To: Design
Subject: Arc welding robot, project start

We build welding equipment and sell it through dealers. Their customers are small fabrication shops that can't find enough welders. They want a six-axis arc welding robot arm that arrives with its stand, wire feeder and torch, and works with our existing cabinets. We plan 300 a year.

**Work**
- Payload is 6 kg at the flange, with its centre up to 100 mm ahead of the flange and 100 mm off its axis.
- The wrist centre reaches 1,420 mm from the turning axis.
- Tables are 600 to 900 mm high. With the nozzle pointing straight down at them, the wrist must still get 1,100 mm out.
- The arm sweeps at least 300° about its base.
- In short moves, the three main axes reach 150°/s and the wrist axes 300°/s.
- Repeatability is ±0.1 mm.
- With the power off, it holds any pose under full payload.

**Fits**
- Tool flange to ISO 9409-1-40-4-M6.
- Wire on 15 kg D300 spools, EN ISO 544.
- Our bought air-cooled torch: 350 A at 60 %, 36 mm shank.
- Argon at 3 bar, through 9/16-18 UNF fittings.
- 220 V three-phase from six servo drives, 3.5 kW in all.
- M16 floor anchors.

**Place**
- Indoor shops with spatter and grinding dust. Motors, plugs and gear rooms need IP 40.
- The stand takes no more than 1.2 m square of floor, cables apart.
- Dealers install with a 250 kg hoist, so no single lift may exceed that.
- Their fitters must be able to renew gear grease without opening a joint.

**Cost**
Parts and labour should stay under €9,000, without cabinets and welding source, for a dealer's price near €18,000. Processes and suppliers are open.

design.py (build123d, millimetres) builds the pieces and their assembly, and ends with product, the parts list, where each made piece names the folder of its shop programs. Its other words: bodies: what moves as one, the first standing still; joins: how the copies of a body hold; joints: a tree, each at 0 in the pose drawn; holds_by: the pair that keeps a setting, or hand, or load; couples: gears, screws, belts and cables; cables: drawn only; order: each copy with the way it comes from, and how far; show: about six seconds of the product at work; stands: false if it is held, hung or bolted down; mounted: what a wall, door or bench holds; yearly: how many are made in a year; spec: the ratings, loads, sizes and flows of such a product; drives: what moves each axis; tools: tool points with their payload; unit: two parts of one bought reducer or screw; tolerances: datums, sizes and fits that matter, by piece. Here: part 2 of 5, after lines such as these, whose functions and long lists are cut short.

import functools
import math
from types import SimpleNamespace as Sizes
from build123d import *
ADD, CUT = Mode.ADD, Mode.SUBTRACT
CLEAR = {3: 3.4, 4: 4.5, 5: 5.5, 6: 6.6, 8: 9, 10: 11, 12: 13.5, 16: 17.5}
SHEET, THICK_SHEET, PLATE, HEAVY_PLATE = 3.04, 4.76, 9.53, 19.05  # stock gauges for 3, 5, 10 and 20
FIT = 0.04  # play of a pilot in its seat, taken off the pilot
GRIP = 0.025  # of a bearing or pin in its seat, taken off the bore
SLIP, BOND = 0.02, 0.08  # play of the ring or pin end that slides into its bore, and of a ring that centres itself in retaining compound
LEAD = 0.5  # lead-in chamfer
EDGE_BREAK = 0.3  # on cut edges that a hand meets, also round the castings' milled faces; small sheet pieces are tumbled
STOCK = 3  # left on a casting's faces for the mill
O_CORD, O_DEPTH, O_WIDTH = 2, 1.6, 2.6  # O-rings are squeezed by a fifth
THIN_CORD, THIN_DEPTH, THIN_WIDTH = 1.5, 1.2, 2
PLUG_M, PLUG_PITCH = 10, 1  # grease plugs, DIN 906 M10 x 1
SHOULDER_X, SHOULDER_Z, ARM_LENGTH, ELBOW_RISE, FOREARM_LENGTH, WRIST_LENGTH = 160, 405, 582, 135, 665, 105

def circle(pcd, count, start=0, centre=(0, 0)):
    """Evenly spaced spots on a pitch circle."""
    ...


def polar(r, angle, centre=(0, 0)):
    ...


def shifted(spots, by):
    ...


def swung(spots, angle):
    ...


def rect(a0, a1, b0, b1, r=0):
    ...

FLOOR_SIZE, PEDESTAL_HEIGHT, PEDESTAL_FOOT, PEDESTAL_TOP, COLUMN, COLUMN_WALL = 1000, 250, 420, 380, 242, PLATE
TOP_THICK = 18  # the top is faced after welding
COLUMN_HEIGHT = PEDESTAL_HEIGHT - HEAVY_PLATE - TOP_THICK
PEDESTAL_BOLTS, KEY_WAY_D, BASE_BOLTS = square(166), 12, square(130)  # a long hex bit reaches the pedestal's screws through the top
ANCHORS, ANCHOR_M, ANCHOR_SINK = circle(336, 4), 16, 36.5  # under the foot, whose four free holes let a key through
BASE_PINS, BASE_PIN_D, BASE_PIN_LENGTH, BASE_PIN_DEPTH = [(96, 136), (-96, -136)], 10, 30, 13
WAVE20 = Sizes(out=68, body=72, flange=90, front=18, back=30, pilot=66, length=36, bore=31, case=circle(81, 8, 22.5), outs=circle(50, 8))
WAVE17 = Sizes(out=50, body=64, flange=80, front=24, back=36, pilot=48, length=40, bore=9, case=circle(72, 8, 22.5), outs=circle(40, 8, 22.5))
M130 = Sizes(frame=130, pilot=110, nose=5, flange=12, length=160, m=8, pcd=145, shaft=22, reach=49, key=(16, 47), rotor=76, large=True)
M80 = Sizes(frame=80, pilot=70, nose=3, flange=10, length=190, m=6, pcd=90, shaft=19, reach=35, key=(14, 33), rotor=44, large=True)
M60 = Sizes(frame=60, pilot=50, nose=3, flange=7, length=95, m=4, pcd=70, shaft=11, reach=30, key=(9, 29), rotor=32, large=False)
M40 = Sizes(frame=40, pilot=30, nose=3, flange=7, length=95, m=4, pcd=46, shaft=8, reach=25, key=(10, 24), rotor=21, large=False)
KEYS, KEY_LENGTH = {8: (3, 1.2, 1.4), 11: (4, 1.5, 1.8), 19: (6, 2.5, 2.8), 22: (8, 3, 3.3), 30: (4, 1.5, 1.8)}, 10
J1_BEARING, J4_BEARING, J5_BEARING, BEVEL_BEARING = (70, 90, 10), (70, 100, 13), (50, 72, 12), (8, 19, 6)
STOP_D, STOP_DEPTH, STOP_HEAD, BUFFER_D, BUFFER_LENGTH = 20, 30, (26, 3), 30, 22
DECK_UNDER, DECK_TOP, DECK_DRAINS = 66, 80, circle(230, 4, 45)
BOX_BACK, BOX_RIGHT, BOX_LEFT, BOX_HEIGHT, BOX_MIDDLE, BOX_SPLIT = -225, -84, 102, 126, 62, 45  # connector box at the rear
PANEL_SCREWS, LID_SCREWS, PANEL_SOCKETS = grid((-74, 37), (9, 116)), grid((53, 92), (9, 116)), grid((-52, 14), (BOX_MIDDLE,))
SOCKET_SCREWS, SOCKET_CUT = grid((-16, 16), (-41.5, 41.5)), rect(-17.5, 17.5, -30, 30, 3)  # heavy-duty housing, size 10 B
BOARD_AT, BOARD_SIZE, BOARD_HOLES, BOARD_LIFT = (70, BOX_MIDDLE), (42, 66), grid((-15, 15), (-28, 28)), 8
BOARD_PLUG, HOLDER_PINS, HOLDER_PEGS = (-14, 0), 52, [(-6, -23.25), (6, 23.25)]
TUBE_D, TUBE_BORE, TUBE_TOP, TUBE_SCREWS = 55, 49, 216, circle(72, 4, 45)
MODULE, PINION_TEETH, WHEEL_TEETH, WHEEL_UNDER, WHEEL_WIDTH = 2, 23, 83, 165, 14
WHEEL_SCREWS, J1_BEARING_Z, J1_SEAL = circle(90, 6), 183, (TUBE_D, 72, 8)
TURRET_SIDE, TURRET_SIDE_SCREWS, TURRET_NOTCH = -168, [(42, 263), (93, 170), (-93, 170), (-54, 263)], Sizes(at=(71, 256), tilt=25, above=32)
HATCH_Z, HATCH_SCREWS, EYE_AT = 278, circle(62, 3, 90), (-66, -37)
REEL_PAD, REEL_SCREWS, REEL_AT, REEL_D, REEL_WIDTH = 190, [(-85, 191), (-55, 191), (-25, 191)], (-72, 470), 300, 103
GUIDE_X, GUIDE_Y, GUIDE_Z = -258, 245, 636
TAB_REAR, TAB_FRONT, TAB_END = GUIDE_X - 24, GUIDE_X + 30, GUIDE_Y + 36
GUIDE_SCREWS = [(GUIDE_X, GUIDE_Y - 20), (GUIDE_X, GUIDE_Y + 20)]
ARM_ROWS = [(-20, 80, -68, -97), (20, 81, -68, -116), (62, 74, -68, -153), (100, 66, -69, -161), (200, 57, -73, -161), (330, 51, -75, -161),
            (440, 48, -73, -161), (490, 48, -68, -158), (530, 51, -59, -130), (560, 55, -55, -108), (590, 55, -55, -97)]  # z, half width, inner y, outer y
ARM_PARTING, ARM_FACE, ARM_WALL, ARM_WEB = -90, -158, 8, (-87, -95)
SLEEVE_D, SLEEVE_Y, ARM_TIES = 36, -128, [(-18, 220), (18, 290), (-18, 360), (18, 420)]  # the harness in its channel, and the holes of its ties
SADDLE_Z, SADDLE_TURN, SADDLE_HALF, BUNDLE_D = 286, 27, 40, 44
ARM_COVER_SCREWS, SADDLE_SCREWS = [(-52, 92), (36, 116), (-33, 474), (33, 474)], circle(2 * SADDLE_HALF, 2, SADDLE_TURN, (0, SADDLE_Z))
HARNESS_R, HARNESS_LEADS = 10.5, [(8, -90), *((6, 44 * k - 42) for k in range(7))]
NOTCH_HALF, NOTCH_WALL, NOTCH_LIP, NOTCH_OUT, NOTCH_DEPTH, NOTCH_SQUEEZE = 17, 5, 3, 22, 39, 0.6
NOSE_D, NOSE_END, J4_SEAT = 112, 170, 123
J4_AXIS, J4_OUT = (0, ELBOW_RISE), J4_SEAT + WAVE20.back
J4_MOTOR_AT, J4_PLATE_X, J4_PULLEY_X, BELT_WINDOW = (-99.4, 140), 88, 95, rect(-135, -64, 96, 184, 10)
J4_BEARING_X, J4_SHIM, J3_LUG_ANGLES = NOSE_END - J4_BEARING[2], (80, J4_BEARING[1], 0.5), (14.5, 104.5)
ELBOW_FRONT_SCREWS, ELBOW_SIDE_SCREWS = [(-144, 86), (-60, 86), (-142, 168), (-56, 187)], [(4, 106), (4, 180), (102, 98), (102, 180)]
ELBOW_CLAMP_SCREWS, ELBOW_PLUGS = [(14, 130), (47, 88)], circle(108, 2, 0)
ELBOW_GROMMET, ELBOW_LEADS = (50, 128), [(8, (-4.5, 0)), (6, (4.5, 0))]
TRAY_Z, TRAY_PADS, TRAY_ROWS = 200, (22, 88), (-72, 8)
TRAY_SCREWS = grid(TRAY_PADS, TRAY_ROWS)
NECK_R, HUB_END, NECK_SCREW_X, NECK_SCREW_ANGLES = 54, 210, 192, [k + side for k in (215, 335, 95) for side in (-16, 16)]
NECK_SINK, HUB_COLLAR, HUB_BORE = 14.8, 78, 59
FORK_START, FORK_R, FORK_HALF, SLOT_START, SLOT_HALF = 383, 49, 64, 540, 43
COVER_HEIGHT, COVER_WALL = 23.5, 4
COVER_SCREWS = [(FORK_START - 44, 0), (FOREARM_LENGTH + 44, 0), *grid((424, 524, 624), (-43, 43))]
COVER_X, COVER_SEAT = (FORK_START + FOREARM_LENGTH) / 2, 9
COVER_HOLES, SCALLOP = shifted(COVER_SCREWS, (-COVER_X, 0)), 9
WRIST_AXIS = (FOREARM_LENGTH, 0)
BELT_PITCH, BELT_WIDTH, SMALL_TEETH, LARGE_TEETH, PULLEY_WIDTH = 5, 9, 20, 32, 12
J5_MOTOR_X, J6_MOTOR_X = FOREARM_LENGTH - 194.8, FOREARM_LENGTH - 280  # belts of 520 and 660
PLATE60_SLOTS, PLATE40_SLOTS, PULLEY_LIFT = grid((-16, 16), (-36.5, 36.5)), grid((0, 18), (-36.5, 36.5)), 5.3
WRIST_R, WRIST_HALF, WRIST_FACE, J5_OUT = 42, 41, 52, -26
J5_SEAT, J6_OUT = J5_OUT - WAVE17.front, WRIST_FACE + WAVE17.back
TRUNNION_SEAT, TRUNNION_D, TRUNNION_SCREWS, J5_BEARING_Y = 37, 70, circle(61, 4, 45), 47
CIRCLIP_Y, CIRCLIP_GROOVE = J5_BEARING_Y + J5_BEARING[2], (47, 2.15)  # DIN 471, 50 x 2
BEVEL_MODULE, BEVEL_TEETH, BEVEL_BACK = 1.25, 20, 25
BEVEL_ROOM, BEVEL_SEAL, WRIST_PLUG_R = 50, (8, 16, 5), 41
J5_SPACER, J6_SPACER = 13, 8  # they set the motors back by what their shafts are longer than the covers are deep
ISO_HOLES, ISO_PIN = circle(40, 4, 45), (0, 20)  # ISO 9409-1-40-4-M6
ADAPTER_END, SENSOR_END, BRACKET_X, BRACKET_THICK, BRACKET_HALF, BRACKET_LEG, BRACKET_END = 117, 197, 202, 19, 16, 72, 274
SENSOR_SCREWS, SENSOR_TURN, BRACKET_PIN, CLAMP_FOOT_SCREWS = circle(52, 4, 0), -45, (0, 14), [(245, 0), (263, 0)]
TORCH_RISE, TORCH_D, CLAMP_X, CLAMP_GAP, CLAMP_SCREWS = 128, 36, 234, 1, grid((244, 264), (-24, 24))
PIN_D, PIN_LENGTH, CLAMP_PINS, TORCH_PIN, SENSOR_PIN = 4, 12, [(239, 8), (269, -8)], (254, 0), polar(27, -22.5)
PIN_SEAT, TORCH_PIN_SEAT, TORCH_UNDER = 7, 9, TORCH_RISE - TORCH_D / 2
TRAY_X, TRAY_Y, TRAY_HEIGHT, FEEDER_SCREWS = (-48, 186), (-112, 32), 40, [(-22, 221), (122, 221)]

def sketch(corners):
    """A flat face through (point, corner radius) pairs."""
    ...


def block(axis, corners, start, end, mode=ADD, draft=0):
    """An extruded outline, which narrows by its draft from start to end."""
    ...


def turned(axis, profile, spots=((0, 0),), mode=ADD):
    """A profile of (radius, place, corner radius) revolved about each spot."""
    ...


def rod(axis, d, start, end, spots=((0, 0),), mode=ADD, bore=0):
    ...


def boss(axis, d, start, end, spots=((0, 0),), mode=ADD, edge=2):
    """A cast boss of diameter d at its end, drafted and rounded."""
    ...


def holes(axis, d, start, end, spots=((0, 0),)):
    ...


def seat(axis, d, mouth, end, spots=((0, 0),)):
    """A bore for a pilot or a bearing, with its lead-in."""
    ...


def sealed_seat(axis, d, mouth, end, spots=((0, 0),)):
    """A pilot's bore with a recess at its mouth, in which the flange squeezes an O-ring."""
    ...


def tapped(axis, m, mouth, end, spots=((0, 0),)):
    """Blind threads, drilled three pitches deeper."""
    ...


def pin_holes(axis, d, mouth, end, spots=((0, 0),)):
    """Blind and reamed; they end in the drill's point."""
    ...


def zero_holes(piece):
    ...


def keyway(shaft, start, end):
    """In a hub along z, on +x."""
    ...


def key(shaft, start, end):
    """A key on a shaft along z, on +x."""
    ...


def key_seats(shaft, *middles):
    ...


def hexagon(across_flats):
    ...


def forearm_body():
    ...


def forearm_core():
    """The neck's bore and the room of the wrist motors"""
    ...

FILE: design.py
def make_forearm():
    with BuildPart() as forearm:
        add(forearm_body())
        add(forearm_core(), mode=CUT)
        for y in (-1, 1):
            block("y", rect(320, 730, -60, 60), y * FORK_HALF, y * (FORK_HALF + 10), CUT)
            tapped("y", 4, y * FORK_HALF, y * (FORK_HALF - 9), COVER_SCREWS)
        holes("y", 4, -FORK_HALF, -FORK_HALF + 11, shifted(PLATE60_SLOTS, (J5_MOTOR_X, 0)))
        holes("y", 4, FORK_HALF, FORK_HALF - 11, shifted(PLATE40_SLOTS, (J6_MOTOR_X, 0)))
        # the J5 reducer in the right cheek, the support bearing in the left
        holes("y", WAVE17.flange + 0.6, -FORK_HALF, J5_SEAT, [WRIST_AXIS])
        seat("y", WAVE17.body, J5_SEAT, 2 - SLOT_HALF, [WRIST_AXIS])
        holes("y", 4, J5_SEAT, 2 - SLOT_HALF, shifted(WAVE17.case, WRIST_AXIS))
        seat("y", J5_BEARING[1] + BOND, FORK_HALF, SLOT_HALF - 2, [WRIST_AXIS])
        # the neck's seat on the J4 hub
        turned("x", [(0, NOSE_END - 10), (60, NOSE_END - 10), (60, NOSE_END + 1), (HUB_COLLAR / 2, NOSE_END + 1), (HUB_COLLAR / 2, NOSE_END), (0, NOSE_END)], mode=CUT)
        seat("x", J4_BEARING[0], NOSE_END, HUB_END + 2)
        with Locations(*neck_screw_places()):
            CounterSinkHole(CLEAR[6] / 2, NECK_SINK / 2, 22, 90)
        zero_holes("Forearm")
    return forearm.part


def neck_screw_places(sunk=0):
    return [Rot(angle - 90, 0, 0) * Pos(NECK_SCREW_X, 0, NECK_R - sunk) for angle in NECK_SCREW_ANGLES]


def cover_outline(inset):
    half = (FOREARM_LENGTH - FORK_START) / 2
    return rect(-half - FORK_R + inset, half + FORK_R - inset, -FORK_R + inset, FORK_R - inset, FORK_R - inset)


@functools.cache
def side_cover_body():
    with BuildPart() as body:
        block("z", cover_outline(0), -2, COVER_HEIGHT, draft=5)
        fillet(body.edges().group_by(Axis.Z)[-1], 14)
    return body.part


@functools.cache
def side_cover_core():
    """The belt's room, between the screws' bosses"""
    with BuildPart() as core:
        block("z", cover_outline(COVER_WALL - 0.2), -4, COVER_HEIGHT - COVER_WALL, draft=5)
        fillet(core.edges().group_by(Axis.Z)[-1], 10)
        boss("z", 13, COVER_HEIGHT, -5, COVER_HOLES, CUT, edge=0)
    return core.part


def scallop(x, y):
    """The seat of a screw's head, open to the cover's edge."""
    return shifted(swung(rect(-SCALLOP / 2, 2 * SCALLOP, -SCALLOP / 2, SCALLOP / 2, SCALLOP / 2), math.copysign(90, y) if y else 90 - math.copysign(90, x)), (x, y))


def make_side_cover():
    with BuildPart() as cover:
        add(side_cover_body())
        add(side_cover_core(), mode=CUT)
        block("z", rect(-220, 220, -60, 60), -5, 0, CUT)
        holes("z", CLEAR[4], 0, COVER_SEAT, COVER_HOLES)
        for spot in COVER_HOLES:
            block("z", scallop(*spot), COVER_SEAT, COVER_HEIGHT + 1, CUT)
    return cover.part


@functools.cache
def wrist_body():
    with BuildPart() as body:
        turned("y", [(0, -WRIST_HALF - STOCK), (WRIST_R - 0.6, -WRIST_HALF - STOCK), (WRIST_R + 0.6, 0), (WRIST_R - 0.6, WRIST_HALF + STOCK), (0, WRIST_HALF + STOCK)])
        rod("x", WAVE17.flange + 1, 0, WRIST_FACE + STOCK)
        fillet(body.edges(Select.NEW), 3)
    return body.part


@functools.cache
def wrist_core():
    """The bevel gears' room"""
    with BuildPart() as core:
        rod("y", 44, J5_OUT + 9, WRIST_HALF + 10)
    return core.part


def make_wrist_housing():
    with BuildPart() as wrist:
        add(wrist_body())
        add(wrist_core(), mode=CUT)
        for y in (-1, 1):
            block("y", rect(-50, 60, -50, 50), y * WRIST_HALF, y * (WRIST_HALF + 10), CUT)
        block("x", rect(-50, 50, -50, 50), WRIST_FACE, WRIST_FACE + 10, CUT)
        holes("y", WAVE17.body + 2, -WRIST_HALF, J5_OUT - 1.5)
        seat("y", WAVE17.out, J5_OUT - 1.5, J5_OUT)
        holes("y", CLEAR[4], J5_OUT, J5_OUT + 7, WAVE17.outs)
        seat("y", TRUNNION_D, WRIST_HALF, TRUNNION_SEAT)
        holes("y", BEVEL_ROOM, TRUNNION_SEAT, J5_OUT + 6)
        holes("y", BEVEL_ROOM + 2 * THIN_WIDTH, TRUNNION_SEAT, TRUNNION_SEAT - THIN_DEPTH)
        holes("z", PLUG_M, -WRIST_R - 2, WRIST_R + 2)  # grease goes in at one plug and out at the other
        tapped("y", 4, TRUNNION_SEAT, TRUNNION_SEAT - 8, TRUNNION_SCREWS)
        sealed_seat("x", WAVE17.pilot, WRIST_FACE, WRIST_FACE - 5)
        holes("x", 34, WRIST_FACE, 15)
        tapped("x", 4, WRIST_FACE, WRIST_FACE - 9, WAVE17.case)
        zero_holes("Wrist housing")
    return wrist.part


# ---------------------------------------------------------------- plate and sheet
# Flat pieces lie on z = 0, and keep the two coordinates of the face that they are screwed to.

def rim(plate, *sides):
    """The outer edges of a plate's underside (0) or top (-1)."""
    return [edge for side in sides for edge in plate.faces().sort_by(Axis.Z)[side].outer_wire().edges()]


def make_floor_plate():
    """It is anchored before the pedestal goes on. The anchors suit the floor, and belong to the site: four of M16, with countersunk socket screws."""
    with BuildPart() as plate:
        block("z", rect(-FLOOR_SIZE / 2, FLOOR_SIZE / 2, -FLOOR_SIZE / 2, FLOOR_SIZE / 2, 5), 0, HEAVY_PLATE)
        chamfer(rim(plate, -1), EDGE_BREAK)
        holes("z", 12, 0, HEAVY_PLATE, PEDESTAL_BOLTS)
        with Locations(*[(*at, HEAVY_PLATE) for at in ANCHORS]):
            CounterSinkHole(CLEAR[ANCHOR_M] / 2, ANCHOR_SINK / 2, HEAVY_PLATE, 90)
    return plate.part


def make_pedestal_foot():
    with BuildPart() as plate:
        block("z", rect(-PEDESTAL_FOOT / 2, PEDESTAL_FOOT / 2, -PEDESTAL_FOOT / 2, PEDESTAL_FOOT / 2, 6), 0, HEAVY_PLATE)
        chamfer(rim(plate, -1), EDGE_BREAK)
        holes("z", 14, 0, HEAVY_PLATE, PEDESTAL_BOLTS + ANCHORS)
        holes("z", 60, 0, HEAVY_PLATE)  # vent of the column
    return plate.part


def make_pedestal_wall():
    with BuildPart() as plate:
        block("z", rect(-COLUMN / 2, COLUMN / 2 - COLUMN_WALL, 0, COLUMN_HEIGHT), 0, COLUMN_WALL)
    return plate.part


def make_pedestal_top():
    with BuildPart() as plate:
        block("z", rect(-PEDESTAL_TOP / 2, PEDESTAL_TOP / 2, -PEDESTAL_TOP / 2, PEDESTAL_TOP / 2, 6), 0, TOP_THICK)
        chamfer(rim(plate, 0, -1), EDGE_BREAK)
        holes("z", 12, 0, TOP_THICK, BASE_BOLTS)
        holes("z", KEY_WAY_D, 0, TOP_THICK, PEDESTAL_BOLTS)
        holes("z", BASE_PIN_D - GRIP, 0, TOP_THICK, BASE_PINS)
    return plate.part


def make_connector_panel():
    with BuildPart() as panel:
        block("z", rect(BOX_RIGHT + 2, BOX_SPLIT - 0.5, 2, BOX_HEIGHT - 3, 5), 0, THICK_SHEET)
        holes("z", CLEAR[5], 0, THICK_SHEET, PANEL_SCREWS)
        for spot in PANEL_SOCKETS:
            block("z", shifted(SOCKET_CUT, spot), 0, THICK_SHEET, CUT)
            holes("z", 4, 0, THICK_SHEET, shifted(SOCKET_SCREWS, spot))
    return panel.part


def make_battery_lid():
    """Carries the battery board, so that the cell is changed with the plugs in place"""
    with BuildPart() as lid:
        block("z", rect(BOX_SPLIT + 0.5, BOX_LEFT - 2, 2, BOX_HEIGHT - 3, 5), 0, SHEET)
        holes("z", CLEAR[5], 0, SHEET, LID_SCREWS)
        holes("z", 4.2, 0, SHEET, shifted(BOARD_HOLES, BOARD_AT))
    return lid.part


def make_turret_cover():
    """Closes the cable room, and squeezes the harness grommet in its notch."""
    with BuildPart() as cover:
        block("z", [(-102, 161, 6), (102, 161, 6), (101, 244, 5), (62, 270, 5), (-101, 270, 44)], 0, SHEET)
        holes("z", CLEAR[4], 0, SHEET, TURRET_SIDE_SCREWS)
    return cover.part


def make_hatch():
    with BuildPart() as hatch:
        rod("z", 76, 0, SHEET, bore=40)
        holes("z", CLEAR[4], 0, SHEET, HATCH_SCREWS)
    return hatch.part


def make_arm_cover():
    """Closes the harness channel; the harness enters through the notch at the shoulder."""
    edge = [(half - 2.5, z, 400) for z, half, *_ in ARM_ROWS[4:6]]
    with BuildPart() as cover:
        block("z", [(-65, 82, 4), (-42, 82, 4), (-36, 112, 5), (18, 112, 5), (24, 100, 4), (63, 100, 4), *edge, (45, 484, 5), (-45, 484, 5), *[(-x, z, r) for x, z, r in edge[::-1]]], 0, SHEET)
        chamfer(rim(cover, 0, -1), EDGE_BREAK)
        holes("z", CLEAR[5], 0, SHEET, ARM_COVER_SCREWS + SADDLE_SCREWS)
    return cover.part


SADDLE_THICK, SADDLE_WIDTH, SADDLE_R = 2.28, 16, BUNDLE_D / 2 - 0.3


def make_saddle():
    """Grips the welding bundle on the lower arm."""
    t, r = SADDLE_THICK, SADDLE_R
    with BuildPart() as saddle:
        block("y", [(-SADDLE_HALF - 9, 0), (-r, 0, 2 * t), (-r, 2 * r, r), (r, 2 * r, r), (r, 0, 2 * t), (SADDLE_HALF + 9, 0),
                    (SADDLE_HALF + 9, t), (r + t, t, t), (r + t, 2 * r + t, r + t), (-r - t, 2 * r + t, r + t), (-r - t, t, t), (-SADDLE_HALF - 9, t)], -SADDLE_WIDTH / 2, SADDLE_WIDTH / 2)
        holes("z", CLEAR[5], 0, t, circle(2 * SADDLE_HALF, 2))
    return saddle.part


def make_belt_cover():
    """Closes the front of the elbow's belt room, beside the nose."""
    with BuildPart() as cover:
        block("z", [(-154, 78, 8), (-48, 78, 4), (-48, 194, 4), (-154, 194, 46)], 0, SHEET)
        holes("z", NOSE_D + 3, 0, SHEET, [J4_AXIS])
        holes("z", CLEAR[4], 0, SHEET, ELBOW_FRONT_SCREWS)
    return cover.part


def make_elbow_cover():
    with BuildPart() as cover:
        block("z", [(-3, 101, 7), (14, 91, 7), (109, 91, 7), (109, 187, 7), (-3, 187, 7)], 0, SHEET)
        holes("z", CLEAR[4], 0, SHEET, ELBOW_SIDE_SCREWS)
        holes("z", 26, 0, SHEET, [ELBOW_GROMMET])
    return cover.part


def make_harness_clamp():
    """Closes the side of the elbow's harness notch, and squeezes the grommet in it."""
    with BuildPart() as plate:
        block("z", [(-8, 106, 6), (25, 78, 6), (44, 78, 3), (63, 92, 3), (21, 143, 3), (-6, 122, 6)], 0, SHEET)
        holes("z", CLEAR[4], 0, SHEET, ELBOW_CLAMP_SCREWS)
    return plate.part


def motor_plate(motor, slots, corners):
    """Slides in its slots to tension the belt"""
    with BuildPart() as plate:
        block("z", corners, 0, THICK_SHEET)
        holes("z", motor.pilot + 0.4, 0, THICK_SHEET)
        holes("z", motor.m, 0, THICK_SHEET, motor_screws(motor))
        for spot in slots:
            block("z", shifted(rect(-4.4, 4.4, -2.4, 2.4, 2.4), spot), 0, THICK_SHEET, CUT)
    return plate.part


def make_large_motor_plate():
    return motor_plate(M60, PLATE60_SLOTS, rect(-32, 32, -42.5, 42.5, 9))


def make_small_motor_plate():
    return motor_plate(M40, PLATE40_SLOTS, [(-23, -24, 4), (-7, -42.5, 4), (27, -42.5, 4), (27, 42.5, 4), (-7, 42.5, 4), (-23, 24, 4)])


SPACER_SPIGOT, SPACER_RECESS, SPACER_BORE = 2, 4, 20


def spacer_outline(motor):
    return rect(-motor.frame / 2, motor.frame / 2, -motor.frame / 2, motor.frame / 2, 2)


def motor_spacer(motor, thick):
    """Lies between a wrist motor and its plate"""
    with BuildPart() as spacer:
        block("z", spacer_outline(motor), 0, thick)
        rod("z", motor.pilot, thick, thick + SPACER_SPIGOT)
        seat("z", motor.pilot, 0, SPACER_RECESS)
        holes("z", SPACER_BORE, 0, thick + SPACER_SPIGOT)
        holes("z", CLEAR[motor.m], 0, thick, motor_screws(motor))
    return spacer.part


def make_j5_motor_spacer():
    return motor_spacer(M60, J5_SPACER)


def make_j6_motor_spacer():
    return motor_spacer(M40, J6_SPACER)


def motor_screws(motor):
    return circle(motor.pcd, 2 if motor is M40 else 4, 45)


TRAY_HOLES = [(x + 15 * k, z) for x, z in FEEDER_SCREWS for k in range(4)]


def make_feeder_tray():
    (y0, y1), t, top = TRAY_Y, SHEET, TRAY_Z + TRAY_HEIGHT
    with BuildPart() as tray:
        block("x", [(y0, top), (y0, TRAY_Z, 2 * t), (y1, TRAY_Z, 2 * t), (y1, top), (y1 - t, top), (y1 - t, TRAY_Z + t, t), (y0 + t, TRAY_Z + t, t), (y0 + t, top)], *TRAY_X)
        holes("z", CLEAR[6], TRAY_Z, TRAY_Z + t, TRAY_SCREWS)
        holes("y", CLEAR[6], y0, y1, TRAY_HOLES)
    return tray.part


TAB_BEND, GUIDE_NOSE, AXLE_PIN = 14, 20, (22, 0)


def reel_bracket_outline(top):
    (x, z), foot = REEL_AT, REEL_SCREWS[0][1] - 20
    return [(-104, foot, 8), (-6, foot, 8), (x + 48, z + 22, 45), (TAB_FRONT, GUIDE_Z - 32, 10), (TAB_FRONT, top), (TAB_REAR, top), (TAB_REAR, GUIDE_Z - 40, 10), (x - 44, z - 18, 30)]


def make_reel_bracket():
    """Carries the wire reel, and on its bent tab the socket of the wire conduit."""
    t, y, root = PLATE, REEL_PAD, GUIDE_Z - PLATE - TAB_BEND
    with BuildPart() as bracket:
        block("y", reel_bracket_outline(root), y, y + t)
        block("x", [(y, root), (y, GUIDE_Z, TAB_BEND + t), (TAB_END, GUIDE_Z), (TAB_END, GUIDE_Z - t), (y + t, GUIDE_Z - t, TAB_BEND), (y + t, root)], TAB_REAR, TAB_FRONT)
        holes("y", CLEAR[8], y, y + t, REEL_SCREWS)
        holes("y", CLEAR[12], y, y + t, [REEL_AT])
        holes("y", 6.2, y, y + t, shifted([AXLE_PIN], REEL_AT))
        holes("z", GUIDE_NOSE + 0.5, GUIDE_Z - t, GUIDE_Z, [(GUIDE_X, GUIDE_Y)])
        holes("z", CLEAR[6], GUIDE_Z - t, GUIDE_Z, GUIDE_SCREWS)
    return bracket.part


# ---------------------------------------------------------------- turned pieces and gears

def tube_profile():
    r, bore, top = TUBE_D / 2 - FIT / 2, TUBE_BORE / 2, TUBE_TOP - DECK_UNDER
    return [(bore + 1, -5), (41.5, -5), (42, -4.5), (42, 0), (r, 0), (r, top - 2), (r - 0.7, top), (bore + 1, top), (bore, top - 1), (bore, -4)]


def make_cable_tube():
    """Stands in the base and leads the harness through J1"""
    with BuildPart() as tube:
        turned("z", tube_profile())
        holes("z", CLEAR[5], -5, 0, TUBE_SCREWS)
    return tube.part


def stop_pin_profile():
    r, head, end = STOP_D / 2, STOP_HEAD[0] / 2, BUFFER_LENGTH + STOP_HEAD[1]
    return [(0, -STOP_DEPTH), (r - 0.6, -STOP_DEPTH), (r, 2 - STOP_DEPTH), (r, BUFFER_LENGTH), (head, BUFFER_LENGTH), (head, end - LEAD), (head - LEAD, end), (0, end)]


def make_stop_pin():
    with BuildPart() as pin:
        turned("z", stop_pin_profile())
    return pin.part


BACKLASH = 0.04  # off each gear's teeth; 0.05 at full reach


def involute_teeth(teeth, z):
    """A spur gear's outline with a tooth on +x. The flanks are hobbed and hardened, but not ground"""
    pitch_r = MODULE * teeth / 2
    base_r, root_r, tip_r = pitch_r * math.cos(math.radians(20)), pitch_r - 1.25 * MODULE, pitch_r + MODULE

    def half_angle(r):
        pressure = math.acos(min(base_r / r, 1))
        return math.degrees((math.pi * MODULE / 2 - BACKLASH) / (2 * pitch_r) + math.tan(math.radians(20)) - math.radians(20) - math.tan(pressure) + pressure)

    low = max(base_r, root_r)
    radii, edges = [low, (2 * low + tip_r) / 3, tip_r], []
    for k in range(teeth):
        middle = 360 * k / teeth
        up, down = ([Vector(*polar(r, middle + side * half_angle(r)), z) for r in radii] for side in (-1, 1))
        roots = [Vector(*polar(root_r, angle), z) for angle in (middle - half_angle(low), middle + half_angle(low), middle + 360 / teeth - half_angle(low))]
        edges += [Edge.make_three_point_arc(*up), Edge.make_line(up[-1], down[-1]), Edge.make_three_point_arc(*down[::-1]), Edge.make_line(roots[1], roots[2])]
        if low > root_r:
            edges += [Edge.make_line(roots[0], up[0]), Edge.make_line(down[0], roots[1])]
    return Face(Wire(edges))


WHEEL_WEB = 8


def centre_gear_blank():
    tip, journal, top = MODULE * (WHEEL_TEETH + 2) / 2, J1_BEARING[0] / 2 + 0.006, J1_BEARING_Z + J1_BEARING[2] - WHEEL_UNDER
    return [(35 + LEAD, 0), (tip, 0), (tip, WHEEL_WIDTH), (38, WHEEL_WIDTH), (38, top - J1_BEARING[2]), (journal, top - J1_BEARING[2]),
            (journal, top - LEAD), (journal - LEAD, top), (29, top), (29, 5), (35, 5), (35, LEAD)]


def make_centre_gear():
    with BuildPart() as gear:
        turned("z", centre_gear_blank())
        with BuildPart(mode=CUT):
            rod("z", MODULE * (WHEEL_TEETH + 4), 0, WHEEL_WIDTH)
            extrude(involute_teeth(WHEEL_TEETH, 0), WHEEL_WIDTH, dir=(0, 0, 1), mode=CUT)
        holes("z", CLEAR[5], 0, WHEEL_WEB, WHEEL_SCREWS)
        holes("z", 9.5, WHEEL_WEB, WHEEL_WIDTH, WHEEL_SCREWS)
    return gear.part


PINION_WIDTH, PINION_LENGTH = 18, 37


def pinion_blank():
    tip, bore = MODULE * (PINION_TEETH + 2) / 2, M130.shaft / 2
    return [(bore + LEAD, 0), (tip, 0), (tip, PINION_WIDTH), (18, PINION_WIDTH), (18, PINION_LENGTH - LEAD), (18 - LEAD, PINION_LENGTH), (bore + LEAD, PINION_LENGTH), (bore, PINION_LENGTH - LEAD), (bore, LEAD)]


def make_pinion():
    with BuildPart() as pinion:
        turned("z", pinion_blank())
        with BuildPart(mode=CUT):
            rod("z", MODULE * (PINION_TEETH + 4), 0, PINION_WIDTH)
            extrude(involute_teeth(PINION_TEETH, 0), PINION_WIDTH, dir=(0, 0, 1), mode=CUT)
        keyway(M130.shaft, 0, PINION_LENGTH)
    return pinion.part


def hub_profile():
    bearing, end, r, collar, bore = J4_BEARING_X - J4_OUT, HUB_END - J4_OUT, J4_BEARING[0] / 2, HUB_COLLAR / 2, HUB_BORE / 2
    return [(13, 0), (WAVE20.out / 2, 0), (WAVE20.out / 2, -3 + LEAD), (WAVE20.out / 2 + LEAD, -3), (collar, -3), (collar, bearing), (r + 0.006, bearing), (r + 0.006, bearing + J4_BEARING[2] - 0.4),
            (r - FIT / 2, bearing + J4_BEARING[2]), (r - FIT / 2, end - 1), (r - 1, end), (bore + LEAD, end), (bore, end - LEAD), (bore, 8), (14, 8), (13, 7)]


def make_j4_hub():
    """Joins the J4 reducer to the forearm, and carries the crossed roller bearing that takes most of the forearm's moment"""
    with BuildPart() as hub:
        turned("z", hub_profile())
        holes("z", CLEAR[4], 0, 8, WAVE20.outs)
        with Locations(*[Rot(0, 0, angle) * Pos(0, 0, NECK_SCREW_X - J4_OUT) * Rot(0, 90, 0) for angle in NECK_SCREW_ANGLES]):
            Cylinder(3, J4_BEARING[0] / 2 + 1, align=(Align.CENTER, Align.CENTER, Align.MIN), mode=CUT)
    return hub.part


GUARD_FLANGE, GUARD_END = (8, 10), J4_PULLEY_X - 3 - J4_OUT


def guard_profile():
    r, bore, pilot, (under, top) = 10, 8.5, 13 - FIT / 2, GUARD_FLANGE
    return [(bore + LEAD, GUARD_END), (r, GUARD_END), (r, 1), (pilot - LEAD, 1), (pilot, 1 + LEAD), (pilot, under), (29.2, under), (29.2, top), (bore + 1, top), (bore, top - 1), (bore, GUARD_END + LEAD)]


def make_lead_guard():
    """Keeps the wrist's leads off the fast hollow shaft of the J4 reducer"""
    with BuildPart() as guard:
        turned("z", guard_profile())
        holes("z", CLEAR[4], *GUARD_FLANGE, WAVE20.outs)
    return guard.part


TRUNNION_NOSE = BEVEL_BACK + 1
BEVEL_SEAL_Y = TRUNNION_NOSE + BEVEL_BEARING[2] + 1


def trunnion_profile():
    journal, seat_r, width, seal = J5_BEARING[0] / 2 + 0.006, (BEVEL_BEARING[1] + SLIP) / 2, BEVEL_BEARING[2], BEVEL_SEAL[1] / 2
    flange, spigot, y0, y1 = TRUNNION_D / 2 - FIT / 2, BEVEL_ROOM / 2 - 0.2, TRUNNION_NOSE, FORK_HALF
    return [(seat_r + LEAD, y0), (15, y0), (16, y0 + 1), (16, TRUNNION_SEAT - 3), (spigot - LEAD, TRUNNION_SEAT - 3), (spigot, TRUNNION_SEAT - 3 + LEAD), (spigot, TRUNNION_SEAT),
            (flange - LEAD, TRUNNION_SEAT), (flange, TRUNNION_SEAT + LEAD), (flange, TRUNNION_SEAT + 5), (26.5, TRUNNION_SEAT + 5), (26.5, J5_BEARING_Y), (journal, J5_BEARING_Y), (journal, y1 - 1), (journal - 1, y1),
            (seat_r + LEAD, y1), (seat_r, y1 - LEAD), (seat_r, y1 - width), (seal, y1 - width), (seal, y1 - width - 1), (6.5, y1 - width - 1),
            (6.5, BEVEL_SEAL_Y + BEVEL_SEAL[2]), (seal, BEVEL_SEAL_Y + BEVEL_SEAL[2]), (seal, y0 + width + LEAD), (seal + LEAD, y0 + width), (seat_r, y0 + width), (seat_r, y0 + LEAD)]


def make_trunnion():
    """The wrist's left pivot, which also carries the bevel shaft"""
    with BuildPart() as trunnion:
        turned("z", trunnion_profile())
        rod("z", TRUNNION_D, CIRCLIP_Y, CIRCLIP_Y + CIRCLIP_GROOVE[1], mode=CUT, bore=CIRCLIP_GROOVE[0])
        holes("z", CLEAR[4], TRUNNION_SEAT, TRUNNION_SEAT + 5, TRUNNION_SCREWS)
    return trunnion.part


SET_SCREW_Z, BEVEL_SET_SCREW, BEVEL_KEY = 6.5, BEVEL_BACK - 4.5, BEVEL_BACK - 6


def bevel_shaft_profile():
    r, journal, collar, start = M40.shaft / 2 - 0.01, BEVEL_BEARING[0] / 2 + 0.004, FORK_HALF + PULLEY_LIFT, 10
    end = collar + PULLEY_WIDTH
    return [(0, start), (r - LEAD, start), (r, start + LEAD), (r, BEVEL_BACK), (journal, TRUNNION_NOSE), (journal, FORK_HALF), (5.5, FORK_HALF), (5.5, collar), (r, collar), (r, end - LEAD), (r - LEAD, end), (0, end)]


SHAFT_KEYS = (BEVEL_KEY, FORK_HALF + PULLEY_LIFT + PULLEY_WIDTH / 2)


def make_bevel_shaft():
    with BuildPart() as shaft:
        turned("z", bevel_shaft_profile())
        key_seats(M40.shaft, *SHAFT_KEYS)
    return shaft.part


def pulley_radius(teeth):
    """Over the teeth of an HTD 5M pulley."""
    return round(teeth * BELT_PITCH / math.pi / 2 - 0.57, 2)


GROOVE_DEPTH, GROOVE_R, GROOVE_FLARE, TIP_R, PULLEY_FLANGE = 2.2, 1.55, 6, 0.48, 1.2  # HTD 5M, ISO 13050


def pulley_blank(teeth, bore):
    r = pulley_radius(teeth)
    return [(bore / 2 + 0.3, 0), (r + 3, 0), (r + 3, PULLEY_FLANGE), (r, PULLEY_FLANGE), (r, PULLEY_WIDTH), (bore / 2 + 0.3, PULLEY_WIDTH), (bore / 2, PULLEY_WIDTH - 0.3), (bore / 2, 0.3)]


def pulley_outline(teeth):
    """Round-bottomed grooves with flared flanks and rounded tips, the first on +x."""
    r, flare = pulley_radius(teeth), math.radians(GROOVE_FLARE)
    floor = GROOVE_R * math.tan(math.pi / 4 - flare / 2) + 0.05
    mouth = floor + GROOVE_DEPTH * math.tan(flare)
    side = [(r - GROOVE_DEPTH, floor, GROOVE_R), (math.sqrt(r * r - mouth * mouth), mouth, TIP_R)]
    groove = [(x, -y, corner) for x, y, corner in side[::-1]] + side
    return [corner for k in range(teeth) for corner in swung(groove, 360 * k / teeth)]


def pulley(teeth, bore):
    """HTD 5M with one flange; it is keyed, and a set screw in the groove on +x bears on the key"""
    with BuildPart() as wheel:
        turned("z", pulley_blank(teeth, bore))
        with BuildPart(mode=CUT):
            rod("z", 2 * pulley_radius(teeth) + 2, PULLEY_FLANGE, PULLEY_WIDTH)
            block("z", pulley_outline(teeth), PULLEY_FLANGE, PULLEY_WIDTH, CUT)
        keyway(bore, 0, PULLEY_WIDTH)
        holes("x", 4, 0, pulley_radius(teeth), [(0, SET_SCREW_Z)])
    return wheel.part


def make_motor_pulley():
    return pulley(SMALL_TEETH, M60.shaft)


def make_j6_pulley():
    return pulley(SMALL_TEETH, M40.shaft)


def make_j5_pulley():
    return pulley(LARGE_TEETH, M40.shaft)


def make_j4_pulley():
    return pulley(LARGE_TEETH, 30)


FLANGE_LENGTH = WRIST_LENGTH - J6_OUT

def flange_profile():
    end, spigot = FLANGE_LENGTH, 25 - 0.01
    return [(5, 0), (WAVE17.out / 2, 0), (WAVE17.out / 2, -1), (WAVE17.out / 2 + LEAD, -1.5), (27.5, -1.5), (27.5, end - 6), (spigot, end - 6), (spigot, end - LEAD), (spigot - LEAD, end),
            (13, end), (12.5, end - LEAD), (12.5, end - 6), (5, end - 6)]


def make_tool_flange():
    """ISO 9409-1-40-4-M6: spigot 50 h8, recess 25 H7, pin hole 6 H7."""
    end = FLANGE_LENGTH
    with BuildPart() as flange:
        turned("z", flange_profile())
        holes("z", CLEAR[4], 0, end, WAVE17.outs)
        holes("z", 7.5, end - 5, end, WAVE17.outs)
        tapped("z", 6, end, end - 9, ISO_HOLES)
        holes("z", 6, end, 0, [ISO_PIN])
        zero_holes("Tool flange")
    return flange.part


ADAPTER_LENGTH = ADAPTER_END - WRIST_LENGTH


def adapter_profile():
    end = ADAPTER_LENGTH
    return [(10, 0), (25.02, 0), (25.02, -2.5), (25.5, -3), (31, -3), (31.5, -2.5), (31.5, end - LEAD), (31, end), (10 + LEAD, end), (10, end - LEAD)]


def make_adapter():
    end = ADAPTER_LENGTH
    with BuildPart() as adapter:
        turned("z", adapter_profile())
        holes("z", CLEAR[6], 0, end, ISO_HOLES)
        holes("z", 11, end - 6.5, end, ISO_HOLES)
        tapped("z", 4, end, end - 7.2, SENSOR_SCREWS)
        holes("z", 6 - GRIP, 0, end, [ISO_PIN])
        pin_holes("z", PIN_D - GRIP, end, end - PIN_SEAT, [SENSOR_PIN])
    return adapter.part


INSULATOR_D = 42


def make_insulator():
    """Parts the torch from the robot's earth."""
    with BuildPart() as disc:
        rod("z", INSULATOR_D, 0, BRACKET_X - SENSOR_END)
        holes("z", CLEAR[8], 0, BRACKET_X - SENSOR_END)
        holes("z", 6.2, 0, BRACKET_X - SENSOR_END, [BRACKET_PIN])
    return disc.part


# ---------------------------------------------------------------- milled pieces of the torch mount, in the flange's frame

BRACKET_LOCK = (BRACKET_X + BRACKET_THICK / 2, BRACKET_PIN[1])


def make_torch_bracket():
    x0, x1, leg = BRACKET_X, BRACKET_X + BRACKET_THICK, BRACKET_LEG
    with BuildPart() as bracket:
        block("y", [(x0, -22, 2), (x0, leg, 32), (BRACKET_END, leg, 1), (BRACKET_END, leg - 16, 1), (x1, leg - 16, 14), (x1, -22, 2)], -BRACKET_HALF, BRACKET_HALF)
        holes("x", 10.2, x0, x1)
        holes("x", 6, x0, x1, [BRACKET_PIN])
        holes("z", CLEAR[6], leg - 16, leg, CLAMP_FOOT_SCREWS)
        pin_holes("z", PIN_D - GRIP, leg, leg - PIN_SEAT, CLAMP_PINS)
        holes("y", 5, -BRACKET_HALF, 0, [BRACKET_LOCK])
        holes("y", 10, -BRACKET_HALF, -BRACKET_HALF + 4, [BRACKET_LOCK])
    return bracket.part


def make_torch_clamp():
    z = TORCH_RISE
    side = [(14, BRACKET_LEG, 1), (14, z - 33, 8), (31, z - 16, 2), (31, z - CLAMP_GAP / 2, 0)]
    with BuildPart() as clamp:
        block("x", side + [(-y, h, r) for y, h, r in side[::-1]], CLAMP_X, BRACKET_END)
        holes("x", TORCH_D, CLAMP_X, BRACKET_END, [(0, z)])
        tapped("z", 6, BRACKET_LEG, BRACKET_LEG + 14, CLAMP_FOOT_SCREWS)
        pin_holes("z", PIN_D + SLIP, BRACKET_LEG, BRACKET_LEG + PIN_SEAT, CLAMP_PINS)
        pin_holes("z", PIN_D - GRIP, TORCH_UNDER, TORCH_UNDER - TORCH_PIN_SEAT, [TORCH_PIN])
        tapped("z", 5, z - CLAMP_GAP / 2, z - 11, CLAMP_SCREWS)
    return clamp.part


CAP_EAR = 11


def make_clamp_cap():
    z = TORCH_RISE
    side = [(31, z + CLAMP_GAP / 2, 0), (31, z + CAP_EAR, 1), (18.5, z + CAP_EAR, 0), (18.5, z + 19, 1), (11, z + 27, 2)]
    with BuildPart() as cap:
        block("x", side + [(-y, h, r) for y, h, r in side[::-1]], CLAMP_X, BRACKET_END)
        holes("x", TORCH_D, CLAMP_X, BRACKET_END, [(0, z)])
        holes("z", CLEAR[5], z, z + CAP_EAR, CLAMP_SCREWS)
    return cap.part


def make_battery_board():
    """Keeps the six encoders' turn counts while the controller is off"""
    with BuildPart() as board:
        block("z", rect(-BOARD_SIZE[0] / 2, BOARD_SIZE[0] / 2, -BOARD_SIZE[1] / 2, BOARD_SIZE[1] / 2), 0, 1.6)
        holes("z", 3.2, 0, 1.6, BOARD_HOLES)
        holes("z", 2.64, 0, 1.6, HOLDER_PEGS)
    return board.part


# ---------------------------------------------------------------- standard parts

HEADS = {3: (5.5, 2.5), 4: (7, 3), 5: (8.5, 4), 6: (10, 5), 8: (13, 6), 10: (16, 8), 12: (18, 10)}  # across, key


@functools.cache
def cap_screw(m, length):
    head, key_size = HEADS[m]
    with BuildPart() as screw:
        turned("z", [(0, -length), (0.45 * m, -length), (m / 2, 0.05 * m - length), (m / 2, 0), (head / 2, 0), (head / 2, 0.9 * m), (0.44 * head, m), (0, m)])
        block("z", hexagon(key_size), m, 0.45 * m, CUT)
    return screw.part


@functools.cache
def countersunk_screw(m, length, key_size):
    with BuildPart() as screw:
        turned("z", [(0, -length), (0.4 * m, -length), (m / 2, 0.1 * m - length), (m / 2, -0.62 * m), (1.12 * m, 0), (0, 0)])
        block("z", hexagon(key_size), 0, -0.44 * m, CUT)
    return screw.part


@functools.cache
def set_screw(m, length):
    with BuildPart() as screw:
        turned("z", [(0, -length), (0.38 * m, -length), (m / 2, 0.12 * m - length), (m / 2, 0), (0, 0)])
        block("z", hexagon(m / 2), 0, -0.55 * m, CUT)
    return screw.part


@functools.cache
def ring(bore, outside, width):
    with BuildPart() as part:
        rod("z", outside, 0, width, bore=bore)
    return part.part


@functools.cache
def race(bore, outside, width):
    with BuildPart() as part:
        turned("z", rect(bore / 2, outside / 2, 0, width, 0.04 * width + 0.2))
    return part.part


def ball_row(bore, outside, width, mode=ADD, play=0):
    with Locations((0, 0, width / 2)):
        Torus((bore + outside) / 4, 0.14 * (outside - bore) + play, mode=mode)


@functools.cache
def inner_ring(bore, outside, width):
    with BuildPart() as part:
        add(race(bore, bore + 0.32 * (outside - bore), width))
        ball_row(bore, outside, width, CUT, FIT)
    return part.part


@functools.cache
def outer_ring(bore, outside, width):
    with BuildPart() as part:
        add(race(bore + 0.34 * (outside - bore), outside, width))
        ball_row(bore, outside, width)
    return part.part


@functools.cache
def lip_seal(bore, outside, width):
    """Its open side, at z = 0, faces the grease."""
    r0, r1 = bore / 2, outside / 2
    skin = min(2, (r1 - r0) / 4)
    with BuildPart() as seal:
        turned("z", [(r1, 0), (r1, width), (r0 + skin / 2, width), (r0 - 0.2, skin), (r0 + 0.75 * skin, skin / 2), (r0 + 1.25 * skin, width - skin), (r1 - skin, width - skin), (r1 - skin, 0)])
    return seal.part


@functools.cache
def o_ring(bore, cord=O_CORD):
    with BuildPart() as seal:
        Torus((bore + cord) / 2, cord / 2)
    return seal.part


def grommet(hole, leads):
    """It grips each lead in a hole of its own."""
    with BuildPart() as part:
        turned("z", [(0, -1.5), (hole / 2 + 1.5, -1.5), (hole / 2 + 1.5, 0), (hole / 2, 0), (hole / 2, SHEET), (hole / 2 + 3, SHEET), (hole / 2 + 2, SHEET + 3), (0, SHEET + 3)])
        for d, at in leads:
            holes("z", d, -1.5, SHEET + 3, [at])
    return part.part


def harness_holes(turn=0, centre=(0, 0)):
    return [(d, polar(HARNESS_R, turn + angle, centre)) for d, angle in HARNESS_LEADS]


def harness_grommet():
    """The leads pass along z. It slides along +y onto the tongues of a notch, and a cover squeezes it there."""
    half, wall = NOTCH_HALF + NOTCH_LIP, NOTCH_WALL / 2
    side = [(half, -wall - NOTCH_LIP), (half, -wall), (NOTCH_HALF, -wall), (NOTCH_HALF, wall), (half, wall), (half, wall + NOTCH_LIP)]
    with BuildPart() as part:
        block("y", side + [(-x, z) for x, z in side[::-1]], -NOTCH_OUT - NOTCH_SQUEEZE, NOTCH_DEPTH - NOTCH_OUT)
        for d, at in harness_holes():
            holes("z", d, -wall - NOTCH_LIP, wall + NOTCH_LIP, [at])
    return part.part


PLUG_LENGTH, PLUG_RIM = 10, 1.5


def bore_grommet(bore, leads):
    """It is pressed into a bore whose mouth lies at z = 0, and grips each lead in a hole of its own."""
    with BuildPart() as part:
        turned("z", [(0, -PLUG_LENGTH), (bore / 2 - 1, -PLUG_LENGTH), (bore / 2 + 0.3, 2 - PLUG_LENGTH), (bore / 2 + 0.3, 0), (bore / 2 + 2, 0), (bore / 2 + 2, PLUG_RIM), (0, PLUG_RIM)])
        for d, at in leads:
            holes("z", d, -PLUG_LENGTH, PLUG_RIM, [at])
    return part.part


def tube_bush():
    """Covers the upper rim of the cable tube."""
    r = TUBE_BORE / 2
    with BuildPart() as bush:
        turned("z", [(r - 1.5, -12), (r - 0.4, -12), (r + 0.03, -10), (r + 0.03, 0), (r + 2.5, 0), (r + 2.5, 3, 1), (r - 1.5, 3, 2.9)])
    return bush.part


@functools.cache
def buffer():
    """The polyurethane sleeve on a stop pin."""
    with BuildPart() as part:
        turned("z", [(STOP_D / 2, 0), (BUFFER_D / 2, 0, 1.5), (BUFFER_D / 2, BUFFER_LENGTH, 1.5), (STOP_D / 2, BUFFER_LENGTH)])
    return part.part


def loose_key():
    """As it lies in a shaft of 8."""
    with BuildPart() as part:
        key(M40.shaft, -KEY_LENGTH / 2, KEY_LENGTH / 2)
    return part.part


def circlip():  # DIN 471, 50 x 2
    with BuildPart() as clip:
        rod("z", 57, 0, 2, bore=CIRCLIP_GROOVE[0])
        block("z", rect(20, 30, -2, 2), 0, 2, CUT)
        holes("z", 2.5, 0, 2, [polar(26, -10), polar(26, 10)])
    return clip.part


def cable_lug():
    with BuildPart() as lug:
        block("z", rect(-5, 11, -5, 5, 4), 0, 0.8)
        rod("x", 5.6, 8, 17, [(0, 3)])
        holes("z", 5.3, 0, 0.8)
    return lug.part


def harness_tie():
    """Its barbed foot snaps through the lower arm's web at the origin; its strap lies round the sleeve on +x."""
    r, web, centre = SLEEVE_D / 2, ARM_WEB[0] - ARM_WEB[1], SLEEVE_Y - ARM_WEB[1]
    with BuildPart() as tie:
        turned("y", [(0, -3), (6, -3), (6, 0), (2.95, 0), (2.95, web), (3.4, web), (2, web + 4), (0, web + 4)])
        block("z", rect(-0.7, 0.7, 1, web + 5), -4, 4, CUT)
        block("z", rect(-2, 1.5, centre, -2), -2.4, 2.4)
        rod("z", SLEEVE_D + 2.6, -2.4, 2.4, [(r, centre)])
        holes("z", SLEEVE_D, -2.4, 2.4, [(r, centre)])
    return tie.part


def eye_bolt():  # DIN 580 M12, for 340 kg, or 240 at 45 degrees
    with BuildPart() as eye:
        turned("z", [(0, -20.5), (6, -20.5), (6, 0), (15, 0), (15, 5), (8, 10), (0, 10)])
        with Locations(Pos(0, 0, 26) * Rot(90, 0, 0)):
            Torus(21, 6)
    return eye.part


def flanged_bush():
    with BuildPart() as bush:
        turned("z", [(4.1, 1.5), (7.5, 1.5), (7.5, 0), (5.05, 0), (5.05, -18), (4.1, -18)])
    return bush.part


@functools.cache
def dowel(d, length):
    with BuildPart() as pin:
        turned("z", [(0, 0), (0.4 * d, 0), (d / 2, 0.1 * d), (d / 2, length - 0.1 * d), (0.4 * d, length), (0, length)])
    return pin.part


def cell_holder():
    """Its sides reach just past the cell's middle, so that a finger snaps the cell in and out."""
    with BuildPart() as holder:
        block("z", rect(-8.4, 8.4, -28.5, 28.5, 1), 0, 13)
        block("z", rect(-9, 9, -25.25, 25.25), 11.2, 13, CUT)
        rod("y", 14.5, -25.25, 25.25, [(0, 9)], CUT)
        rod("z", 2.4, -1.5, 0, HOLDER_PEGS)
    return holder.part


def belt(centres, large, small):
    def loop(r0, r1):
        angle = math.degrees(math.acos((r0 - r1) / centres))
        a, b, c, d = (Vector(*polar(r, way * angle, (x, 0))) for r, x, way in ((r0, 0, 1), (r0, 0, -1), (r1, centres, -1), (r1, centres, 1)))
        return Face(Wire([Edge.make_three_point_arc(a, (-r0, 0), b), Edge.make_line(b, c), Edge.make_three_point_arc(c, (centres + r1, 0), d), Edge.make_line(d, a)]))
    r0, r1 = pulley_radius(large), pulley_radius(small)
    with BuildPart() as band:
        extrude(loop(r0 + 1.7, r1 + 1.7), BELT_WIDTH, dir=(0, 0, 1))
        extrude(loop(r0 + 0.02, r1 + 0.02), BELT_WIDTH, dir=(0, 0, 1), mode=CUT)
    return band.part


@functools.cache
def mitre_gear():
    """Its cones meet at the origin, its hub ends at z = BEVEL_BACK, and its keyway and set screw lie on +x."""
    m, cone, inner = BEVEL_MODULE, BEVEL_MODULE * BEVEL_TEETH / 2, 0.7

    def on_back_cone(height, across=0):
        return Vector(cone + height / math.sqrt(2), across, cone - height / math.sqrt(2))

    flank = [(-1.4 * m, 0.93 * m), (-0.5 * m, 0.85 * m), (0, 0.72 * m), (0.5 * m, 0.52 * m), (m, 0.27 * m)]
    corners = [on_back_cone(h, w) for h, w in flank] + [on_back_cone(h, -w) for h, w in flank[::-1]]
    root = on_back_cone(-1.25 * m)
    with BuildPart() as tooth:
        loft([sketch([(c * k, 0) for c in corners]) for k in (inner + 0.01, 0.99)], ruled=True)
    with BuildPart() as gear:
        turned("z", [(4, root.Z * inner), (root.X * inner, root.Z * inner), (root.X, root.Z), (10, root.Z + 1.4), (10, BEVEL_BACK), (4, BEVEL_BACK)])
        with PolarLocations(0, BEVEL_TEETH, 90 / BEVEL_TEETH):
            add(tooth.part)
        keyway(M40.shaft, 0, BEVEL_BACK)
        holes("x", 4, 0, 11, [(0, BEVEL_SET_SCREW)])
    return gear.part


# ---------------------------------------------------------------- bought drives

def o_groove(d, z):
    rod("z", d + 2, z - 1.35, z + 1.35, mode=CUT, bore=d - 2 * O_DEPTH)


def cycloid_case(unit):
    """The ring of needle pins, with the outer races of the two main bearings and the bore of the output seal."""
    r, body, flange = unit.out / 2 + 0.5, unit.body / 2 - FIT / 2, unit.flange / 2
    with BuildPart() as case:
        turned("z", [(r, -8), (body, -8), (body, -unit.front), (flange, -unit.front), (flange, -unit.back), (body, -unit.back), (body, 1 - unit.length), (body - 1, -unit.length), (r, -unit.length),
                     (r, -unit.back - 4), (r - 5, -unit.back), (r - 5, -unit.front), (r, 4 - unit.front)])
        o_groove(unit.body, -unit.back - 7)
        holes("z", unit.seal[1], -8, -8 - unit.seal[2])
        holes("z", CLEAR[unit.m], -unit.back, -unit.front, unit.case)
    return case.part


def on_output(unit):
    """The place of a reducer's output seal."""
    return Pos(0, 0, -8 - unit.seal[2])


def cycloid_carrier(unit):
    """Both carrier halves, with the crankshafts and lobed discs between them."""
    r = unit.out / 2 - FIT / 2
    with BuildPart() as carrier:
        turned("z", [(unit.bore / 2, 0), (r - LEAD, 0), (r, -LEAD), (r, 4.3 - unit.front), (r - 5, 0.3 - unit.front), (r - 5, -unit.back - 0.3), (r, -unit.back - 4.3), (r, 1 - unit.length),
                     (unit.bore / 2 + 1.5, 1 - unit.length), (unit.bore / 2, 2.5 - unit.length)])
        holes("z", unit.out_m, 0, -20, unit.outs)
    return carrier.part


SUN_FLANGE = DECK_TOP - WHEEL_UNDER


def j1_sun():
    """The hollow input gear of the J1 reducer, with the flange for the centre gear."""
    with BuildPart() as sun:
        turned("z", [(29, -20), (35, -20), (35, SUN_FLANGE + 9), (52, SUN_FLANGE + 9), (52, SUN_FLANGE), (35 - FIT / 2, SUN_FLANGE), (35 - FIT / 2, SUN_FLANGE - 4), (29, SUN_FLANGE - 4)])
        holes("z", 5, SUN_FLANGE, SUN_FLANGE + 9, WHEEL_SCREWS)
    return sun.part


def input_gear(unit, motor, length):
    """The input gear of a solid reducer, in its motor's frame. It comes loose, and is keyed on the shaft and drawn home by a long screw before the motor goes in."""
    tip, mouth, r, bore = motor.reach, motor.nose + 8, unit.bore / 2 - 1, motor.shaft / 2
    with BuildPart() as gear:
        turned("z", [(3.3, tip + length), (r - 1.5, tip + length), (r, tip + length - 1.5), (r, tip + 10), (bore + 7, tip + 4), (bore + 7, mouth), (bore + 1, mouth), (bore, mouth + 1), (bore, tip), (3.3, tip)])
        keyway(motor.shaft, mouth, tip)
    return gear.part


@functools.cache
def wave_case(name):
    """The circular spline and the outer ring of the crossed roller bearing."""
    unit = WAVE20 if name == "J4" else WAVE17
    r, body, pilot = unit.out / 2 + 0.3, unit.body / 2 - FIT / 2, unit.pilot / 2 - FIT / 2
    front = -5 if unit is WAVE20 else -2
    with BuildPart() as case:
        turned("z", [(r, front), (body - LEAD, front), (body, front - LEAD), (body, -unit.front), (unit.flange / 2, -unit.front), (unit.flange / 2, -unit.back), (pilot, -unit.back),
                     (pilot, LEAD - unit.length), (pilot - LEAD, -unit.length), (unit.bore / 2, -unit.length), (unit.bore / 2, 3 - unit.back), (r - 3, 3 - unit.back), (r - 3, -13), (r, -13)])
        holes("z", CLEAR[4], -unit.back, -unit.front, unit.case)
    return case.part


@functools.cache
def wave_output(name):
    """The flexspline on the inner ring of the crossed roller bearing."""
    unit = WAVE20 if name == "J4" else WAVE17
    r, bore = unit.out / 2 - FIT / 2, 11 if unit is WAVE20 else 0
    with BuildPart() as output:
        turned("z", [(bore, 0), (r - LEAD, 0), (r, -LEAD), (r, -12.7), (r - 3.2, -12.7), (r - 3.2, 3.5 - unit.back), (r - 4, 3.5 - unit.back), (r - 4, -12), (bore, -12)])
        holes("z", 4, 0, -10, unit.outs)
    return output.part


@functools.cache
def wave_generator(name, end, key_at):
    unit = WAVE20 if name == "J4" else WAVE17
    r, shaft, bore = unit.out / 2 - 4.4, unit.bore / 2 - 0.505, 10.5 if unit is WAVE20 else 0
    with BuildPart() as generator:
        turned("z", [(bore, 13 - unit.back), (r, 13 - unit.back), (r, 3.1 - unit.back), (shaft, 3.1 - unit.back), (shaft, LEAD - end), (shaft - LEAD, -end), (bore, -end)])
        rod("z", unit.bore + 4, -unit.length - 0.1, -unit.length - 1.3, bore=unit.bore - 3)  # the circlip of its input bearing
        if name == "J6":  # the shoulder that its mitre gear is shimmed against
            rod("z", 11, -unit.length - 1, TRUNNION_NOSE - J6_OUT)
        if unit is WAVE20:
            key(unit.bore - 1, -key_at - KEY_LENGTH / 2, -key_at + KEY_LENGTH / 2)
        else:
            key_seats(unit.bore - 1, -key_at)
    return generator.part


def motor_section(motor, less=0):
    """A square frame with its corners relieved for the screws."""
    half, notch = motor.frame / 2 - less, motor.pcd / math.sqrt(8) - HEADS[motor.m][0] / 2 - 0.6
    corner = [(half, notch, 1), (notch, notch, motor.m * 0.6), (notch, half, 1)]
    return [spot for turn in (0, 90, 180, 270) for spot in swung(corner, turn)]


def motor_stations(motor):
    """Where the stator, the brake and the encoder end."""
    return [-round(motor.length * share) for share in (0.62, 0.82, 1)]


MOTORS = {motor.frame: motor for motor in (M130, M80, M60, M40)}


@functools.cache
def motor_stator(frame):
    motor, half = MOTORS[frame], frame / 2
    end = motor_stations(motor)[0]
    with BuildPart() as stator:
        block("z", rect(-half, half, -half, half, frame / 16), 0, -motor.flange)
        block("z", motor_section(motor), -motor.flange, end)
        turned("z", [(0, 0), (motor.pilot / 2 - FIT / 2, 0), (motor.pilot / 2 - FIT / 2, motor.nose - LEAD), (motor.pilot / 2 - LEAD, motor.nose), (0, motor.nose)])
        holes("z", motor.rotor + 1, -motor.flange - 2, end + 4)
        holes("z", motor.shaft + (6.2 if motor.large else 0.2), motor.nose, end)
        holes("z", CLEAR[motor.m], 0, -motor.flange, motor_screws(motor))
        if motor.large:
            for turn in (0, 90, 180, 270):  # cooling grooves
                for at in (-0.14 * frame, 0.14 * frame):
                    block("z", swung(rect(half - 2.5, half + 1, at - 2, at + 2), turn), -motor.flange - 4, end + 4, CUT)
    return stator.part


@functools.cache
def motor_rotor(frame):
    motor = MOTORS[frame]
    stator, brake, _ = motor_stations(motor)
    r = motor.shaft / 2 - 0.005
    collar = r + 3 if motor.large else r
    with BuildPart() as rotor:
        turned("z", [(0, brake - 4), (r, brake - 4), (r, stator + 6), (motor.rotor / 2, stator + 6), (motor.rotor / 2, -motor.flange - 4), (collar, -motor.flange - 4), (collar, motor.nose + 8),
                     *([(r, motor.nose + 8)] if motor.large else []), (r, motor.reach - LEAD), (r - LEAD, motor.reach), (0, motor.reach)])
        key(motor.shaft, *motor.key)
        if motor.large:
            holes("z", 6, motor.reach, motor.reach - 22)
    return rotor.part


def motor_socket(motor, k):
    """The mouth of the power (0) or the encoder (1) socket, which faces -x."""
    stations = motor_stations(motor)
    return (-motor.frame / 2 - (16 if motor.large else 5), 0 if motor.large else 0.2 * motor.frame, (stations[k] + stations[k + 1]) / 2)


@functools.cache
def motor_brake(frame):
    motor = MOTORS[frame]
    start, end, _ = motor_stations(motor)
    with BuildPart() as brake:
        block("z", motor_section(motor, 0.6), start, end)
        holes("z", motor.shaft + 0.4, start, end)
        mouth = motor_socket(motor, 0)
        rod("x", 0.2 * frame, 2 - frame / 2, mouth[0], [mouth[1:]])
    return brake.part


@functools.cache
def motor_encoder(frame):
    motor = MOTORS[frame]
    _, start, end = motor_stations(motor)
    with BuildPart() as encoder:
        block("z", motor_section(motor, 0.03 * frame), start, end)
        holes("z", motor.shaft + 1, start, start - 6)
        mouth = motor_socket(motor, 1)
        rod("x", 0.17 * frame, 6 - frame / 2, mouth[0], [mouth[1:]])
    return encoder.part


def panel_socket():
    """A heavy-duty socket in its bulkhead housing, 57 wide over its two locking levers"""
    with BuildPart() as socket:
        block("z", rect(-21.5, 21.5, -46.5, 46.5, 4), 0, 4)
        block("z", rect(-21, 21, -36.5, 36.5, 4), 4, 28)
        block("z", rect(-17, 17, -32, 32, 3), 12, 28, CUT)
        block("z", rect(-17, 17, -29.5, 29.5, 3), -16, 0)
        holes("z", CLEAR[4], 0, 4, SOCKET_SCREWS)
        for end in (-1, 1):
            rod("x", 7, 21, 28.5, [(18 * end, 14)])
            rod("x", 7, -21, -28.5, [(18 * end, 14)])
            with BuildPart():
                block("x", [(11 * end, 9, 3), (25 * end, 9, 3), (37 * end, 31), (37 * end, 38, 2), (11 * end, 38, 3)], -26, 26)
                block("z", rect(-22.5, 22.5, 0, 40 * end), 0, 32, CUT)
                block("z", rect(-22.5, 22.5, 0, 34 * end), 32, 40, CUT)
    return socket.part


# ---------------------------------------------------------------- bought welding gear

SENSOR_SOCKET, GAS_OUT, GAS_IN, VALVE_X = (14, 228), (-74, 254), (-96, 258), -15
SENSOR_PLUG_ANGLE = 78
SENSOR_PLUG = polar(35, SENSOR_PLUG_ANGLE)
